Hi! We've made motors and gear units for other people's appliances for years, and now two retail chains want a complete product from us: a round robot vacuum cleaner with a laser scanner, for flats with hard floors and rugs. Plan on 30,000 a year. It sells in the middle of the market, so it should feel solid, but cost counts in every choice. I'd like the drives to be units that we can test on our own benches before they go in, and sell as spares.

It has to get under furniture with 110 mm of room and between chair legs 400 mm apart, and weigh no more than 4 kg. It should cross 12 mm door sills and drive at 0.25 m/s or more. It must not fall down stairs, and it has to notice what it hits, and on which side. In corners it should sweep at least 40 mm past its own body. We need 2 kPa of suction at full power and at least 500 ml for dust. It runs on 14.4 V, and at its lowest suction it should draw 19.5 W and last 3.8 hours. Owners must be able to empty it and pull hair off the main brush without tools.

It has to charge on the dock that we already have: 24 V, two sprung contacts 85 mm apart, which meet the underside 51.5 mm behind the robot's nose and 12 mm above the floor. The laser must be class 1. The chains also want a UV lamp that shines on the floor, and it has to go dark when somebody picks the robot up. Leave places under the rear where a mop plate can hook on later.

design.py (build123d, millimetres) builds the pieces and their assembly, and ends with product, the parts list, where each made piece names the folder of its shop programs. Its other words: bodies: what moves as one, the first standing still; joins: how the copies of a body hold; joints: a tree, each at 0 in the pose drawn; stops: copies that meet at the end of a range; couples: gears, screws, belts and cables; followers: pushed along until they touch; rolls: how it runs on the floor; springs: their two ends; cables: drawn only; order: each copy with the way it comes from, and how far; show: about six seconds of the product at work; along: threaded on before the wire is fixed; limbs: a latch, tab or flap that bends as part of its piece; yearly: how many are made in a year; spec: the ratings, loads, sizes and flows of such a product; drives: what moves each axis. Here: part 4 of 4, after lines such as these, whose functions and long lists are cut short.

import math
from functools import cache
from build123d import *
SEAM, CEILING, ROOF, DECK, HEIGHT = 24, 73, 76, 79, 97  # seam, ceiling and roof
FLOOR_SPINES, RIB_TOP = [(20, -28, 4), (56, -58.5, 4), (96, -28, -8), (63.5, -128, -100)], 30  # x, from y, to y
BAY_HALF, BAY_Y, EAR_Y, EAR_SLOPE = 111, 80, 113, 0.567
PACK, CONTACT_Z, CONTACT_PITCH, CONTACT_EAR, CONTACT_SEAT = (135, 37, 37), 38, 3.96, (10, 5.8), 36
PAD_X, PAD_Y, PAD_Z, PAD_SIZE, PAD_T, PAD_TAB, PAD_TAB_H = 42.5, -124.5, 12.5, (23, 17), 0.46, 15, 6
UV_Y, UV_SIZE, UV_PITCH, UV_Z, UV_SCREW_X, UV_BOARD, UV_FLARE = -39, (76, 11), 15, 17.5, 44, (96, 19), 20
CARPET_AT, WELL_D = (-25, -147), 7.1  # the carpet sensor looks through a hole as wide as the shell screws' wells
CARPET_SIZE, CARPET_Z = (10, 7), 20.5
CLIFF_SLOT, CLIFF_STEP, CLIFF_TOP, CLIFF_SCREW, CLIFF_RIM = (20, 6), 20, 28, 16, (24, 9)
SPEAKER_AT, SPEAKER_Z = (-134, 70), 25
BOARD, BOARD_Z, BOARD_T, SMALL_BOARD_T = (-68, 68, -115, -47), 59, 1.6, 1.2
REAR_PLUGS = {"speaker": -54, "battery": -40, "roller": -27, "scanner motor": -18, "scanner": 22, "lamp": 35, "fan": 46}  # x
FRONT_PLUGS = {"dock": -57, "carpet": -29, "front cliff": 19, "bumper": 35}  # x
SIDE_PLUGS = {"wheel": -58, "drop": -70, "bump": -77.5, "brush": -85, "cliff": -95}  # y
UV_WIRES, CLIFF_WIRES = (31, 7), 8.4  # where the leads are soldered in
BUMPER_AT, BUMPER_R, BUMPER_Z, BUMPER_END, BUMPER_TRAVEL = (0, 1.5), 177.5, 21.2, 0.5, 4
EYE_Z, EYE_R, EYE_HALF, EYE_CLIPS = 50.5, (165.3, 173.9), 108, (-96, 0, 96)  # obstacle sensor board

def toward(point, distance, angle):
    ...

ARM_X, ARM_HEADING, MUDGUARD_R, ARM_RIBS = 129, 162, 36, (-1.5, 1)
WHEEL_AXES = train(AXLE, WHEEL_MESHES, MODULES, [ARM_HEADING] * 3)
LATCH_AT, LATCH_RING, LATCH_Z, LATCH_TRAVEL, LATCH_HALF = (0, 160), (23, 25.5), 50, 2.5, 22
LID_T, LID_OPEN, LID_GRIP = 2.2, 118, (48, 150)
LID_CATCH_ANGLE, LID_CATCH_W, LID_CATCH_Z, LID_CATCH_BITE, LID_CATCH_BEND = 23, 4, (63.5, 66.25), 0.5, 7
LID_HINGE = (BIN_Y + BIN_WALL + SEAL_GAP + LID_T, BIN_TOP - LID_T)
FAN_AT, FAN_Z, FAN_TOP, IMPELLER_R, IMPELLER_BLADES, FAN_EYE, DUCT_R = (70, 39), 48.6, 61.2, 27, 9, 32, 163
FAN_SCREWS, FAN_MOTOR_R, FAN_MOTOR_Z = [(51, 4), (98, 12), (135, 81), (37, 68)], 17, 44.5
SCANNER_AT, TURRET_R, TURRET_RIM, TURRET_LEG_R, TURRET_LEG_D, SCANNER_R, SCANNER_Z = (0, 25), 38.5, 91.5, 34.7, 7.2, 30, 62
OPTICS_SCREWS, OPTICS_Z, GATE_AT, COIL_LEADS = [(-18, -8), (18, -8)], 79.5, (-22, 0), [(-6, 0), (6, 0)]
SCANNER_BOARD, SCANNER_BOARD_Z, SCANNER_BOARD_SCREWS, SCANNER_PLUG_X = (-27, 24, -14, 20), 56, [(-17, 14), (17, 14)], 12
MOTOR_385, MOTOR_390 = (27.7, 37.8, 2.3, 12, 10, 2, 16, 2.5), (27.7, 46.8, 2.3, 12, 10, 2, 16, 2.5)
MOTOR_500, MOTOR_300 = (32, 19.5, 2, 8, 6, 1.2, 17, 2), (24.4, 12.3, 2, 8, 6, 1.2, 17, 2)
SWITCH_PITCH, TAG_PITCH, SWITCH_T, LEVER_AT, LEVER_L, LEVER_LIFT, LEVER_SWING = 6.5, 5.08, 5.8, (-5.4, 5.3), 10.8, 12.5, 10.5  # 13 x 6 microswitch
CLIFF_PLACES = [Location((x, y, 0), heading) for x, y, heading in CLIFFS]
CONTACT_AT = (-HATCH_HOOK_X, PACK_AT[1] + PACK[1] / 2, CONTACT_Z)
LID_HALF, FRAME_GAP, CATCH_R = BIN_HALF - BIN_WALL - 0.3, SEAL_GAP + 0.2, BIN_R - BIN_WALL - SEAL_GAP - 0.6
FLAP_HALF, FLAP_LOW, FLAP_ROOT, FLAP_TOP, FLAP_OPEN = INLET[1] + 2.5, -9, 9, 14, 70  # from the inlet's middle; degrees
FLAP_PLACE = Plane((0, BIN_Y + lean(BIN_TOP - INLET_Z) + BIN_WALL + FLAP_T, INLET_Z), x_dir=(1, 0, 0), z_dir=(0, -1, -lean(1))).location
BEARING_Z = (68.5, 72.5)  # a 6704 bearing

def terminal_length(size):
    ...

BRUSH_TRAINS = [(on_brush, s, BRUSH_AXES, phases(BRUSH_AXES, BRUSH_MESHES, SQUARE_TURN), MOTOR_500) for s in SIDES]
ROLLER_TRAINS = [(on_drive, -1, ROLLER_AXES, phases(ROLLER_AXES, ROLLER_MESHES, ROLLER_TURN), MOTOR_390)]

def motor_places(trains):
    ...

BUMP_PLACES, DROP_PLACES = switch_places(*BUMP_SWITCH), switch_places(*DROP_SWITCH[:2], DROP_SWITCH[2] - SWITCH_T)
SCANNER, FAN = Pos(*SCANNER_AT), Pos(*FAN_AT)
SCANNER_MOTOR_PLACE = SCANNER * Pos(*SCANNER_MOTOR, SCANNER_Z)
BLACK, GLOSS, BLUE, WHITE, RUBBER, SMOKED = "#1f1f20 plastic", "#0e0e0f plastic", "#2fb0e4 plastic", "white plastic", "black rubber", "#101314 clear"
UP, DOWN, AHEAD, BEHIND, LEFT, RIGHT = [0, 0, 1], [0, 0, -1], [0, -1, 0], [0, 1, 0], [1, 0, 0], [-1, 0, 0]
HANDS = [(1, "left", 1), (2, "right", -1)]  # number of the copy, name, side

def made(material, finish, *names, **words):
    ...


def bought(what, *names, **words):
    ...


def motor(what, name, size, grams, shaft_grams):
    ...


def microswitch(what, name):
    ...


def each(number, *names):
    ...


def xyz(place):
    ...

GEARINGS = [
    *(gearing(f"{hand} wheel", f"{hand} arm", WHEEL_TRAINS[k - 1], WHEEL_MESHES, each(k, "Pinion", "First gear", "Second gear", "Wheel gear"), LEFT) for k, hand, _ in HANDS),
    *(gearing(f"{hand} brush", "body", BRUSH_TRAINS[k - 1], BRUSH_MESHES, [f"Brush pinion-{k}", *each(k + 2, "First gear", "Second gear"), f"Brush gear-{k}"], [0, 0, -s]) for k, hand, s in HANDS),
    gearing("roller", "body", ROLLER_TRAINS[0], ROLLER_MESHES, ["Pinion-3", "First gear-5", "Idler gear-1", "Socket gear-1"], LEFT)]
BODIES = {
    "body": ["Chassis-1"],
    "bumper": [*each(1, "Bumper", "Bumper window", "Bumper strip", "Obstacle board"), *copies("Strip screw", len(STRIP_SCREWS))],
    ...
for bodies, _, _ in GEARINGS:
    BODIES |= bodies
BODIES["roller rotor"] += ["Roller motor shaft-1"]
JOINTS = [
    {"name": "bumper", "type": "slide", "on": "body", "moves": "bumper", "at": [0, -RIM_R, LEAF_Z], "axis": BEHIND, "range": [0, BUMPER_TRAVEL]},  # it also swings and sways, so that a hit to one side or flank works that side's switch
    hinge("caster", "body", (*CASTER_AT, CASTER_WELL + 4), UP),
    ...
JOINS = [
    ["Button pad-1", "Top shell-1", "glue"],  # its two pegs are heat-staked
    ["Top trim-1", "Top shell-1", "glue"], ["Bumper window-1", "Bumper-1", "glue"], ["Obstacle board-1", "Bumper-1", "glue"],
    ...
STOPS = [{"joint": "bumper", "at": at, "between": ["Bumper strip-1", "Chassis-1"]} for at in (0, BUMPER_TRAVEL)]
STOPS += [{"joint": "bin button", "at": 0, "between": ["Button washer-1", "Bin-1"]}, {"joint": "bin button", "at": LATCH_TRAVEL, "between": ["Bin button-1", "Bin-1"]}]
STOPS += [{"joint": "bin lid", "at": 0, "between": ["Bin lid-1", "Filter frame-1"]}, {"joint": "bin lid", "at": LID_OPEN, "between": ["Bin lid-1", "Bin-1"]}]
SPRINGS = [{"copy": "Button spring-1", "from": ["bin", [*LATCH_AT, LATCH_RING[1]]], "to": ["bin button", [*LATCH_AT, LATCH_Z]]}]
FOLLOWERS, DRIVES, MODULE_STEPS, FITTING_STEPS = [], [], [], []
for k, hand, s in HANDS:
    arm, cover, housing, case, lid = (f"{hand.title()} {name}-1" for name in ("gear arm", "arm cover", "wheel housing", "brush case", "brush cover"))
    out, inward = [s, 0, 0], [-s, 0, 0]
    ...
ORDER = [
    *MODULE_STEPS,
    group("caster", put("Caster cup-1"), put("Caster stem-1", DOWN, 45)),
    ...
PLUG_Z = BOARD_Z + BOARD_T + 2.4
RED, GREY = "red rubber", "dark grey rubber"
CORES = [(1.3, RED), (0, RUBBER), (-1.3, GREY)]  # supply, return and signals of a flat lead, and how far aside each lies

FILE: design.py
def lead(d, finish, *corners, on="body", ends_on=None):
    """A lead through corners, each bent to a little over three diameters; its last leg may ride on a moving body."""
    points = [Vector(corner) for corner in corners]
    ways = [(b - a).normalized() for a, b in zip(points, points[1:])]
    through = [(points[0], ways[0])]
    for corner, before, after in zip(points[1:], ways, ways[1:]):
        back = max(3.3 * d * math.tan(math.radians(before.get_angle(after)) / 2), 2)
        through += [(corner - before * back, before), (corner + after * back, after)]
    through = [[on, [round(v, 2) for v in at], [round(v, 3) for v in way]] for at, way in [*through, (points[-1], ways[-1])]]
    if ends_on:
        through = [*through[:-3], [ends_on, *through[-1][1:]]]
    return {"d": d, "finish": finish, "through": through}


def from_rear(plug, aside=0, run=7):
    return [(REAR_PLUGS[plug] + aside, BOARD[3] + y, PLUG_Z) for y in (0, run)]


def from_front(plug, aside=0, run=9):
    return [(FRONT_PLUGS[plug] + aside, BOARD[2] - y, PLUG_Z) for y in (0, run)]


def from_side(side, plug, aside=0, run=7):
    return [(side * (BOARD[1] + x), SIDE_PLUGS[plug] + aside, PLUG_Z) for x in (0, run)]


def terminal(place, size, pole):
    return xyz(place * Pos(pole * size[0] / 3, 0, -size[1] - terminal_length(size)))


def above(point, z):
    return point[0], point[1], z


# Electrics
# Rails: PACK 14.4 V through the contact block and a 7 A fuse; VBAT, the same behind the main switch, a DMP3013 that is open when the robot is off;
#   +5V, 2 A, stepped down from VBAT or DOCK, whichever is higher; +3V3, 0.8 A, from +5V; DOCK 24 V, 0.9 A, from the two pads through a resettable fuse.
# The power button closes the main switch, and the controller holds it until it is told to stop or the pack runs low. On the dock the controller runs whatever the pack holds.
# Charger: an LT3652HV from DOCK to PACK, 16.6 V at 1 A. It works without the controller, revives a flat pack and ends at a tenth of its current; the controller stops it if the pack is hot or cold.
# Wheel motors: a DRV8870 bridge each on VBAT, limited to 0.85 A to spare the gears, which also brakes; their Hall encoders on +3V3; one six-core lead each.
# Roller (0.6 A on hard floors, 1.4 A at its rating, cut after 10 s above that and at once at 2.4 A) and side brush motors (0.12 A, cut after 1 s at 0.4 A):
#   a low-side transistor and a shunt each on VBAT, pulsed to 12 V; two wires each. UV lamp (0.09 A): an AO3400A on VBAT, and a current sink for each pair of LEDs; two wires.
# Fan: its own driver on VBAT, 2.9 A, with speed input and output; two wires and a signal pair. Scanner motor: an AO3400A on +5V; two wires.
# Scanner board on a softly switched +5V, one four-core lead: its bridge drives the fixed coil at 200 kHz, the turning coil feeds the optics, and it reads the infrared link and the light gate.
# Cliff sensors (45 mA pulses through a transistor): three wires each. Obstacle board (+3V3) and carpet sensor (+5V): one sheathed lead each.
# Bump and drop switches to controller inputs, speaker on a PAM8302A; two wires each.
# There is no stop button: either top button, a wheel in the last 3 mm of its drop or a cliff signal makes the controller cut all drives and the lamp.
LOOP_Z, FAN_LEAD_Z = RIB_TOP + 4, FAN_MOTOR_Z - 2.8  # the leads of fan, scanner and bumper hang in loops, so that shell and bumper can be plugged in and taken off
SCANNER_PLUG = (SCANNER_PLUG_X, SCANNER_AT[1] + SCANNER_BOARD[2], SCANNER_BOARD_Z + 2.4)
EYE_PLUG = (FRONT_PLUGS["bumper"], BUMPER_AT[1] - math.sqrt(EYE_R[0] ** 2 - FRONT_PLUGS["bumper"] ** 2), EYE_Z + SMALL_BOARD_T + 2.4)
CARPET_PLUG = (CARPET_AT[0], CARPET_AT[1] + 4, CARPET_Z + CARPET_SIZE[1] + 2)
CABLES = [
    *(lead(1.6, finish, *from_rear("battery", x, 8), (CONTACT_AT[0] + x, BOARD[3] + 8, CONTACT_Z), (CONTACT_AT[0] + x, CONTACT_AT[1] + 5.6, CONTACT_Z))
      for x, finish in ((CONTACT_PITCH, RED), (0, RUBBER), (-CONTACT_PITCH, GREY))),
    *(lead(1.4, finish, *from_rear("fan", x), (REAR_PLUGS["fan"] + x, BOARD[3] + 7, LOOP_Z), (REAR_PLUGS["fan"] + x, -2, LOOP_Z), (63 + x, 10, FAN_LEAD_Z), (63 + x, FAN_AT[1] - 10, FAN_LEAD_Z))
      for x, finish in ((3, RED), (1, RUBBER), (-2, GREY))),
    *(lead(1.2, finish, *from_rear("scanner", x, 8), (REAR_PLUGS["scanner"] + x, BOARD[3] + 8, LOOP_Z), (REAR_PLUGS["scanner"] + x, -6, LOOP_Z),
           (SCANNER_PLUG_X + x, -1, SCANNER_PLUG[2]), (SCANNER_PLUG_X + x, *SCANNER_PLUG[1:])) for x, finish in CORES),
    *(lead(0.8, finish, *(xyz(SCANNER * Pos(GATE_AT[0], GATE_AT[1] + y, z)) for z in (SCANNER_BOARD_Z, SCANNER_Z))) for y, finish in CORES),
    lead(1.6, GREY, *from_front("carpet"), above(CARPET_PLUG, 52), CARPET_PLUG),
    lead(2.4, GREY, *from_front("bumper"), (47, -124, LOOP_Z), (47, -141, LOOP_Z), (EYE_PLUG[0], -141, EYE_PLUG[2]), (EYE_PLUG[0], -154, EYE_PLUG[2]), EYE_PLUG, ends_on="bumper"),
    lead(1.2, RED, *from_front("dock", -1, 7), (-PAD_X - 11.3, PAD_Y, 30), (-PAD_X - 11.3, PAD_Y, PAD_Z + PAD_TAB_H)),
    lead(1.2, RUBBER, *from_front("dock", 1, 7), (-40, -131, 48), (22, -131, 46), (PAD_X - 11.3, PAD_Y, 36), (PAD_X - 11.3, PAD_Y, PAD_Z + PAD_TAB_H))]
CLIFF_LEADS = [xyz(place * Pos(CLIFF_WIRES, 0, CLIFF_TOP + SMALL_BOARD_T)) for place in CLIFF_PLACES]
for aside, finish in CORES:
    x, y, z = CLIFF_LEADS[0]
    CABLES += [lead(1, finish, *from_front("front cliff", aside), (x + aside, y, 50), (x + aside, y, z))]
for (pole, finish), coil_lead in zip(((1, RED), (-1, RUBBER)), COIL_LEADS):
    roller, spin = terminal(motor_places(ROLLER_TRAINS)[0], MOTOR_390, pole), terminal(SCANNER_MOTOR_PLACE, MOTOR_300, pole)
    x, lamp = REAR_PLUGS["roller"] + 1.25 * pole, (UV_WIRES[0] + 1.8 * pole, UV_Y + UV_WIRES[1], UV_Z + SMALL_BOARD_T)
    CABLES += [
        lead(1.4, finish, *from_rear("roller", 1.25 * pole), (x, -18, roller[2]), (x, *roller[1:]), roller),
        lead(1.2, finish, *from_rear("scanner motor", pole), (REAR_PLUGS["scanner motor"] + pole, BOARD[3] + 7, LOOP_Z - pole), above(spin, LOOP_Z - pole), spin),
        lead(1.2, finish, *from_rear("lamp", pole), above(lamp, LOOP_Z), lamp),
        lead(0.8, finish, *(xyz(SCANNER * Pos(*coil_lead, z)) for z in (SCANNER_BOARD_Z, BEARING_Z[1]))),
        lead(0.8, finish, *(xyz(SCANNER * Pos(*coil_lead, z)) for z in (ROOF, OPTICS_Z)), on="scanner"),
        lead(1, finish, *from_rear("speaker", pole), (pole - 58, -20, 66.5), (pole - 58, 18, 66.5), (pole - 80, 56 + pole, 45), (-104, SPEAKER_AT[1] + pole, 30),
             (-114, SPEAKER_AT[1] + pole, SPEAKER_Z - 3), (SPEAKER_AT[0] + 6.7, SPEAKER_AT[1] + pole, SPEAKER_Z - 3))]
for k, hand, s in HANDS:
    for aside, finish in CORES:
        encoder = (s * (ARM_X - MOTOR_385[1] - 3.1), WHEEL_AXES[0][0] + 1.5 * aside, WHEEL_AXES[0][1] - MOTOR_385[0] / 2 + 1.5)
        way = [(s * x, y + aside, z) for x, y, z in ((88, -103, 56), (112, -103, 50), (123, -93, 46), (127, -86, 38))]
        cliff = (CLIFF_LEADS[k][0], CLIFF_LEADS[k][1] + aside, CLIFF_LEADS[k][2])
        CABLES += [lead(1.4, finish, *from_side(s, "wheel", 1.5 * aside, 9), (s * 77, SIDE_PLUGS["wheel"] + 1.5 * aside, 24), above(encoder, 24), encoder, ends_on=f"{hand} arm"),
                   lead(1, finish, *from_side(s, "cliff", aside), *way, above(cliff, 37), cliff)]
    for pole, finish in ((1, RED), (-1, RUBBER)):
        end = terminal(motor_places(BRUSH_TRAINS)[k - 1], MOTOR_500, pole)
        drop, bump = (xyz(places[k - 1] * Pos(TAG_PITCH * (pole - 1) / 2, -5, SWITCH_T / 2)) for places in (DROP_PLACES, BUMP_PLACES))
        x, y, z = s * (86 - pole), drop[1] + 4.25 + 0.75 * pole, 52 + pole
        CABLES += [lead(1.2, finish, *from_side(s, "brush", -pole), (s * 84, SIDE_PLUGS["brush"] - pole, 69), above(end, 69), end),
                   lead(1, finish, *from_side(s, "drop", pole), (x, SIDE_PLUGS["drop"] + pole, drop[2]), (x, y, drop[2]), (drop[0], y, drop[2]), drop),
                   lead(1, finish, *from_side(s, "bump", pole), (s * 82, SIDE_PLUGS["bump"] + pole, z), (s * 82, bump[1] + 3.4, z), (bump[0], bump[1] + 3.4, z), (bump[0], bump[1] + 3.4, bump[2]), bump)]

LID_CATCH_AT = toward((0, 0), CATCH_R, 90 - LID_CATCH_ANGLE)
LIMBS = [
    {"name": "flap", "of": "Inlet flap-1", "box": [[-FLAP_HALF - 1, FLAP_LOW - 1, -2], [FLAP_HALF + 1, FLAP_ROOT, 2]], "at": xyz(FLAP_PLACE * Pos(0, FLAP_ROOT)), "axis": LEFT, "range": [0, FLAP_OPEN]},
    {"name": "lid catch", "of": "Bin lid-1", "box": [[LID_CATCH_AT[0] - 4, LID_CATCH_AT[1] - 3, LID_CATCH_Z[0] - 1], [LID_CATCH_AT[0] + 5, LID_CATCH_AT[1] + 5, LID_HINGE[1] - 0.1]],
     "at": [*LID_CATCH_AT, LID_HINGE[1] - 0.1], "axis": [*toward((0, 0), 1, 180 - LID_CATCH_ANGLE), 0], "range": [0, LID_CATCH_BEND]}]  # its ramp gives way to a pull on the lid's grips

product = {
    "name": "Robot vacuum cleaner with laser scanner",
    "yearly": 30000,
    "pieces": {
        **made("PC-ABS", BLACK, "Chassis"),
        **made("PC-ABS", GLOSS, "Top shell", "Turret cover", "Bumper"),
        **made("PC", GLOSS, "Top trim"),
        **made("ABS", BLACK, "Battery hatch", "Bumper strip", "Left wheel housing", "Right wheel housing", "Left brush case", "Right brush case",
               "Roller housing", "Drive cover", "Guard", "Guard sole", "Wheel hub", "Scanner base", "Scanner rotor", "Scanner cap"),
        **made("ABS", "#3c3e40 clear", "Button pad", flexible=True),  # translucent: the fault light shines through the second button
        **made("ABS", BLUE, "Brush hub", "Roller core", "Drive plug", "Idle plug"),
        **made("ABS", "#1f5a6c plastic", "Filter frame"),
        **made("PC", SMOKED, "Bin", "Bin lid", "Bumper window", "Cliff lens"),
        **made("ABS", "chrome", "UV reflector"),
        **made("acetal (POM)", BLUE, "Caster cup"),
        **made("acetal (POM)", WHITE, "First gear", "Wheel gear", "Brush gear", "Socket gear", "Motor pulley"),
        **made("acetal (POM)", BLACK, "Roller cap", "Bin button"),
        **made("PA6", BLACK, "Left brush cover", "Right brush cover"),
        **made("PA6", WHITE, "Pinion", "Brush pinion", "Second gear", "Idler gear"),
        **made("ABS", GLOSS, "Caster roller"),
        **made("PA6-GF30", BLACK, "Left gear arm", "Right gear arm", "Left arm cover", "Right arm cover", "Drive case", "Fan housing", "Fan cover", "Impeller"),
        **made("TPE", "#2b2b2c rubber", "Tyre"),
        **made("TPE", RUBBER, "Brush arm", "Floor lip", "Roller blade"),
        **made("rubber NBR", RUBBER, "Inlet flap"),
        **made("foam", "dark grey foam", "Battery foam", "Foam filter", "Inlet gasket", "Outlet gasket", "Lid seal", "Hinge seal", "Filter seal"),
        **made("felt", "black felt", "Felt washer"),
        **made("cold-heading steel C10C", "steel", "Wheel axle", "Pivot pin", "Roller pin", "Caster stem"),
        **made("brass C260", "#d9bfa5 metal", "Charging pad"),
        **made("spring steel", "steel", "Wheel spring", "Button spring"),
        **made("stainless spring steel 301", "stainless steel", "Bumper leaf", flexible=True),
        **made("stainless steel 304", "stainless steel", "Guard wire"),
        **made("FR4", "green", "Main board", "Scanner board"),
        **made("FR4", "black", "Cliff board", "Obstacle board"),
        **made("FR4", "white", "UV board"),
        **bought("TAPPING 2.9x13", "Shell screw", "Fan screw", "Turret screw", finish="blackened steel"),
        **bought("TAPPING 2.9x9.5", "Housing screw", "Head screw", "Scanner screw"),
        **bought("TAPPING 2.9x12", "Brush drive screw"),
        **bought("TAPPING 2.9x8", "Board screw"),
        **bought("TAPPING 2.2x8", "Hatch screw", "Contact screw"),
        **bought("TAPPING 2.2x9.5", "Ear screw", "Button screw"),
        **bought("TAPPING 2.2x6.5", "Cliff screw", "Hub screw", "Optics screw", "Scanner board screw", "UV screw"),  # a square, not the hub screw, drives each side brush
        **bought("TAPPING 2.2x6.5", "Strip screw", "Sole screw", finish="blackened steel"),
        **bought("TAPPING 2.2x5", "Leaf screw", "Fan motor screw"),
        **bought("countersunk thread-forming screw 2.2 x 9.5", "Arm screw", "Drive screw", material="steel", finish="blackened steel", grams=0.25,
                 threads=[{"male": True, "d": 2.2, "pitch": -0.8, "from": [0, 0, -1], "to": [0, 0, -9.5]}]),
        **bought("ISO7045 M2.5x4", "Motor screw"),  # all motor screws have a locking patch
        **bought("ISO7045 M2x4", "Brush motor screw", "Scanner motor screw"),
        **bought("ISO2338 2x16", "Gear pin"), **bought("ISO2338 2x12", "Lid pin"),
        **bought("ISO2338 3x30", "Caster axle"), **bought("DIN6799 3.2", "Caster clip"),
        **bought("large washer 2.7 x 9 x 0.8", "Button washer", material="steel", finish="zinc steel", grams=0.4),
        **bought("BEARING 6800", "Socket bearing inner", "Socket bearing outer"),
        **bought("thin-section ball bearing 6704, 20 x 27 x 4", "Scanner bearing inner", "Scanner bearing outer", material="steel", finish="steel", grams=3),
        **bought("sintered bronze bush 4 x 8 x 4", "Axle bush", "Socket bush", material="sintered bronze", finish="bronze", grams=1),
        **bought("sintered bronze bush 3 x 6 x 6", "Cap bush", material="sintered bronze", finish="bronze", grams=0.9),
        **motor("brushed DC motor 385, 12 V, 5000 rpm, 8 mN m, with D shaft and Hall encoder", "Wheel motor", MOTOR_385, 80, 3),
        **motor("brushed DC motor 390, 12 V, 9500 rpm, 12 mN m, 1.4 A, with D shaft and cooling fan", "Roller motor", MOTOR_390, 102, 0.5),
        **motor("brushed DC motor 500, 12 V, 7000 rpm, 1.2 mN m, with D shaft", "Brush motor", MOTOR_500, 45, 0.25),
        **motor("brushed DC motor RF-300, 5 V, 2400 rpm, 0.7 mN m, with D shaft", "Scanner motor", MOTOR_300, 22, 0.25),
        **bought("brushless fan motor with driver, 14.4 V 42 W, 24000 rpm", "Fan stator", material="steel", finish="copper", grams=15),
        **bought("brushless fan motor with driver, 14.4 V 42 W, 24000 rpm", "Fan rotor", material="steel", finish="zinc steel", grams=6.5),
        **microswitch("lever microswitch 12.8 x 5.8, 3 A, solder tags", "Drop"),
        **microswitch("long-lever microswitch 12.8 x 5.8, 0.3 N, solder tags", "Bump"),
        **bought("lithium-ion battery pack 4S2P, 14.4 V 5200 mAh, with protection board, thermistor, contact pads, key notch and pull tab", "Battery", material="PVC", finish="blue plastic", grams=400),
        **bought("battery terminal block, 3 sprung contacts at 3.96, 7 A, with two screw ears", "Battery contact", material="phosphor bronze", finish=BLACK, grams=1.5),
        **bought("mylar loudspeaker 28 mm, 8 ohm 0.5 W", "Speaker", material="steel", finish=BLACK, grams=5.5),
        **bought("ultrasonic carpet sensor module 300 kHz, 5 V, with driver and digital output", "Carpet sensor", material="aluminium", finish=BLACK, grams=1.5),
        **bought("laser triangulation module, class 1, 5 V 1 W, with rectifier and infrared data link", "Optics", material="PC", finish=BLACK, grams=14),
        **bought("flat power transfer coil 19 mm on ferrite, 24 uH, 5 V 1 W", "Coil", material="copper", finish="copper", grams=2),
        **bought("slotted light gate, 3 mm gap, 5 V", "Light gate", material="PC", finish=BLACK, grams=0.3),
        **bought("round drive belt 1.5 mm, endless, 200 long", "Belt", material="rubber", finish=RUBBER, grams=0.4, flexible=True),
        **bought("nylon filter mesh, 0.3 mm", "Mesh", material="nylon", finish="#55534c plastic", grams=1.5, flexible=True),
        **bought("pleated HEPA filter E11", "HEPA filter", material="paper", finish="white paper", grams=14),
        **bought("nylon bristle tuft, 0.15 mm filament", "Bristle tuft", material="nylon", finish=GLOSS, grams=0.3, flexible=True)},
    "bodies": BODIES,
    "joins": JOINS,
    "joints": JOINTS + [joint for _, hinges, _ in GEARINGS for joint in hinges],
    "stops": STOPS,
    "couples": [couple for _, _, couples in GEARINGS for couple in couples]
    + [{"follows": "scanner rotor", "drive": "scanner", "between": ["Motor pulley-1", "Scanner rotor-1"], "belt": "Belt-1"}],
    "limbs": LIMBS,
    "followers": FOLLOWERS,
    "springs": SPRINGS,
    "drives": DRIVES + [
        {"joint": "roller", "by": each(1, "Roller motor", "Roller motor shaft"), "rated": 0.095, "peak": 0.19, "speed": 5400},
        {"joint": "scanner", "by": each(1, "Scanner motor", "Scanner motor shaft"), "rated": 0.003, "peak": 0.012, "speed": 1800},
        {"joint": "fan", "by": each(1, "Fan stator", "Fan rotor"), "rated": 0.0117, "peak": 0.02, "speed": 144000}],  # 29 W at the shaft, of 42 W drawn
    "rolls": {"along": AHEAD, "wheels": [["left wheel", "Tyre-1"], ["right wheel", "Tyre-2"], ["caster roller", "Caster roller-1"]]},
    "cables": CABLES,
    "order": ORDER,
    "show": [
        {"move": {"caster": 180, "scanner": 360, "fan": 720, "flap": FLAP_OPEN}, "light": True, "seconds": 0.6},
        {"move": {"roll": 400, "left brush": 1080, "right brush": 1080, "roller": 2160, "scanner": 1800, "fan": 5040}, "seconds": 2.8, "steady": True},
        {"move": {"bumper": BUMPER_TRAVEL}, "seconds": 0.3},
        {"move": {"bumper": 0, "roll": 300, "left brush": 1440, "right brush": 1440, "roller": 2880, "scanner": 2160, "fan": 6480}, "seconds": 1.2},
        {"move": {"bin button": LATCH_TRAVEL, "flap": 0}, "light": False, "seconds": 0.3},
        {"move": {"bin": 110}, "seconds": 0.8},
        {"move": {"lid catch": LID_CATCH_BEND}, "seconds": 0.1},
        {"move": {"bin lid": LID_OPEN}, "seconds": 0.8}],
    "spec": {"size": [355, 350, 97], "grams": 3400,  # the size is without the side brushes
             "volts": 14.4, "watts": 19.5, "run_hours": 3.8,  # at the lowest suction; the highest takes about 68 W
             "flows": [{"of": "air", "bar": 0.02, "in": [0, 66, 28], "out": [0, EAR_Y, 35], "open": {"flap": FLAP_OPEN}, "bore": 10},  # from the roller into the bin
                       {"of": "air", "bar": 0.02, "in": [FAN_AT[0], 100, 67.5], "out": [154, 63, 56], "bore": 4}]}}  # from the filter through the fan to the grille
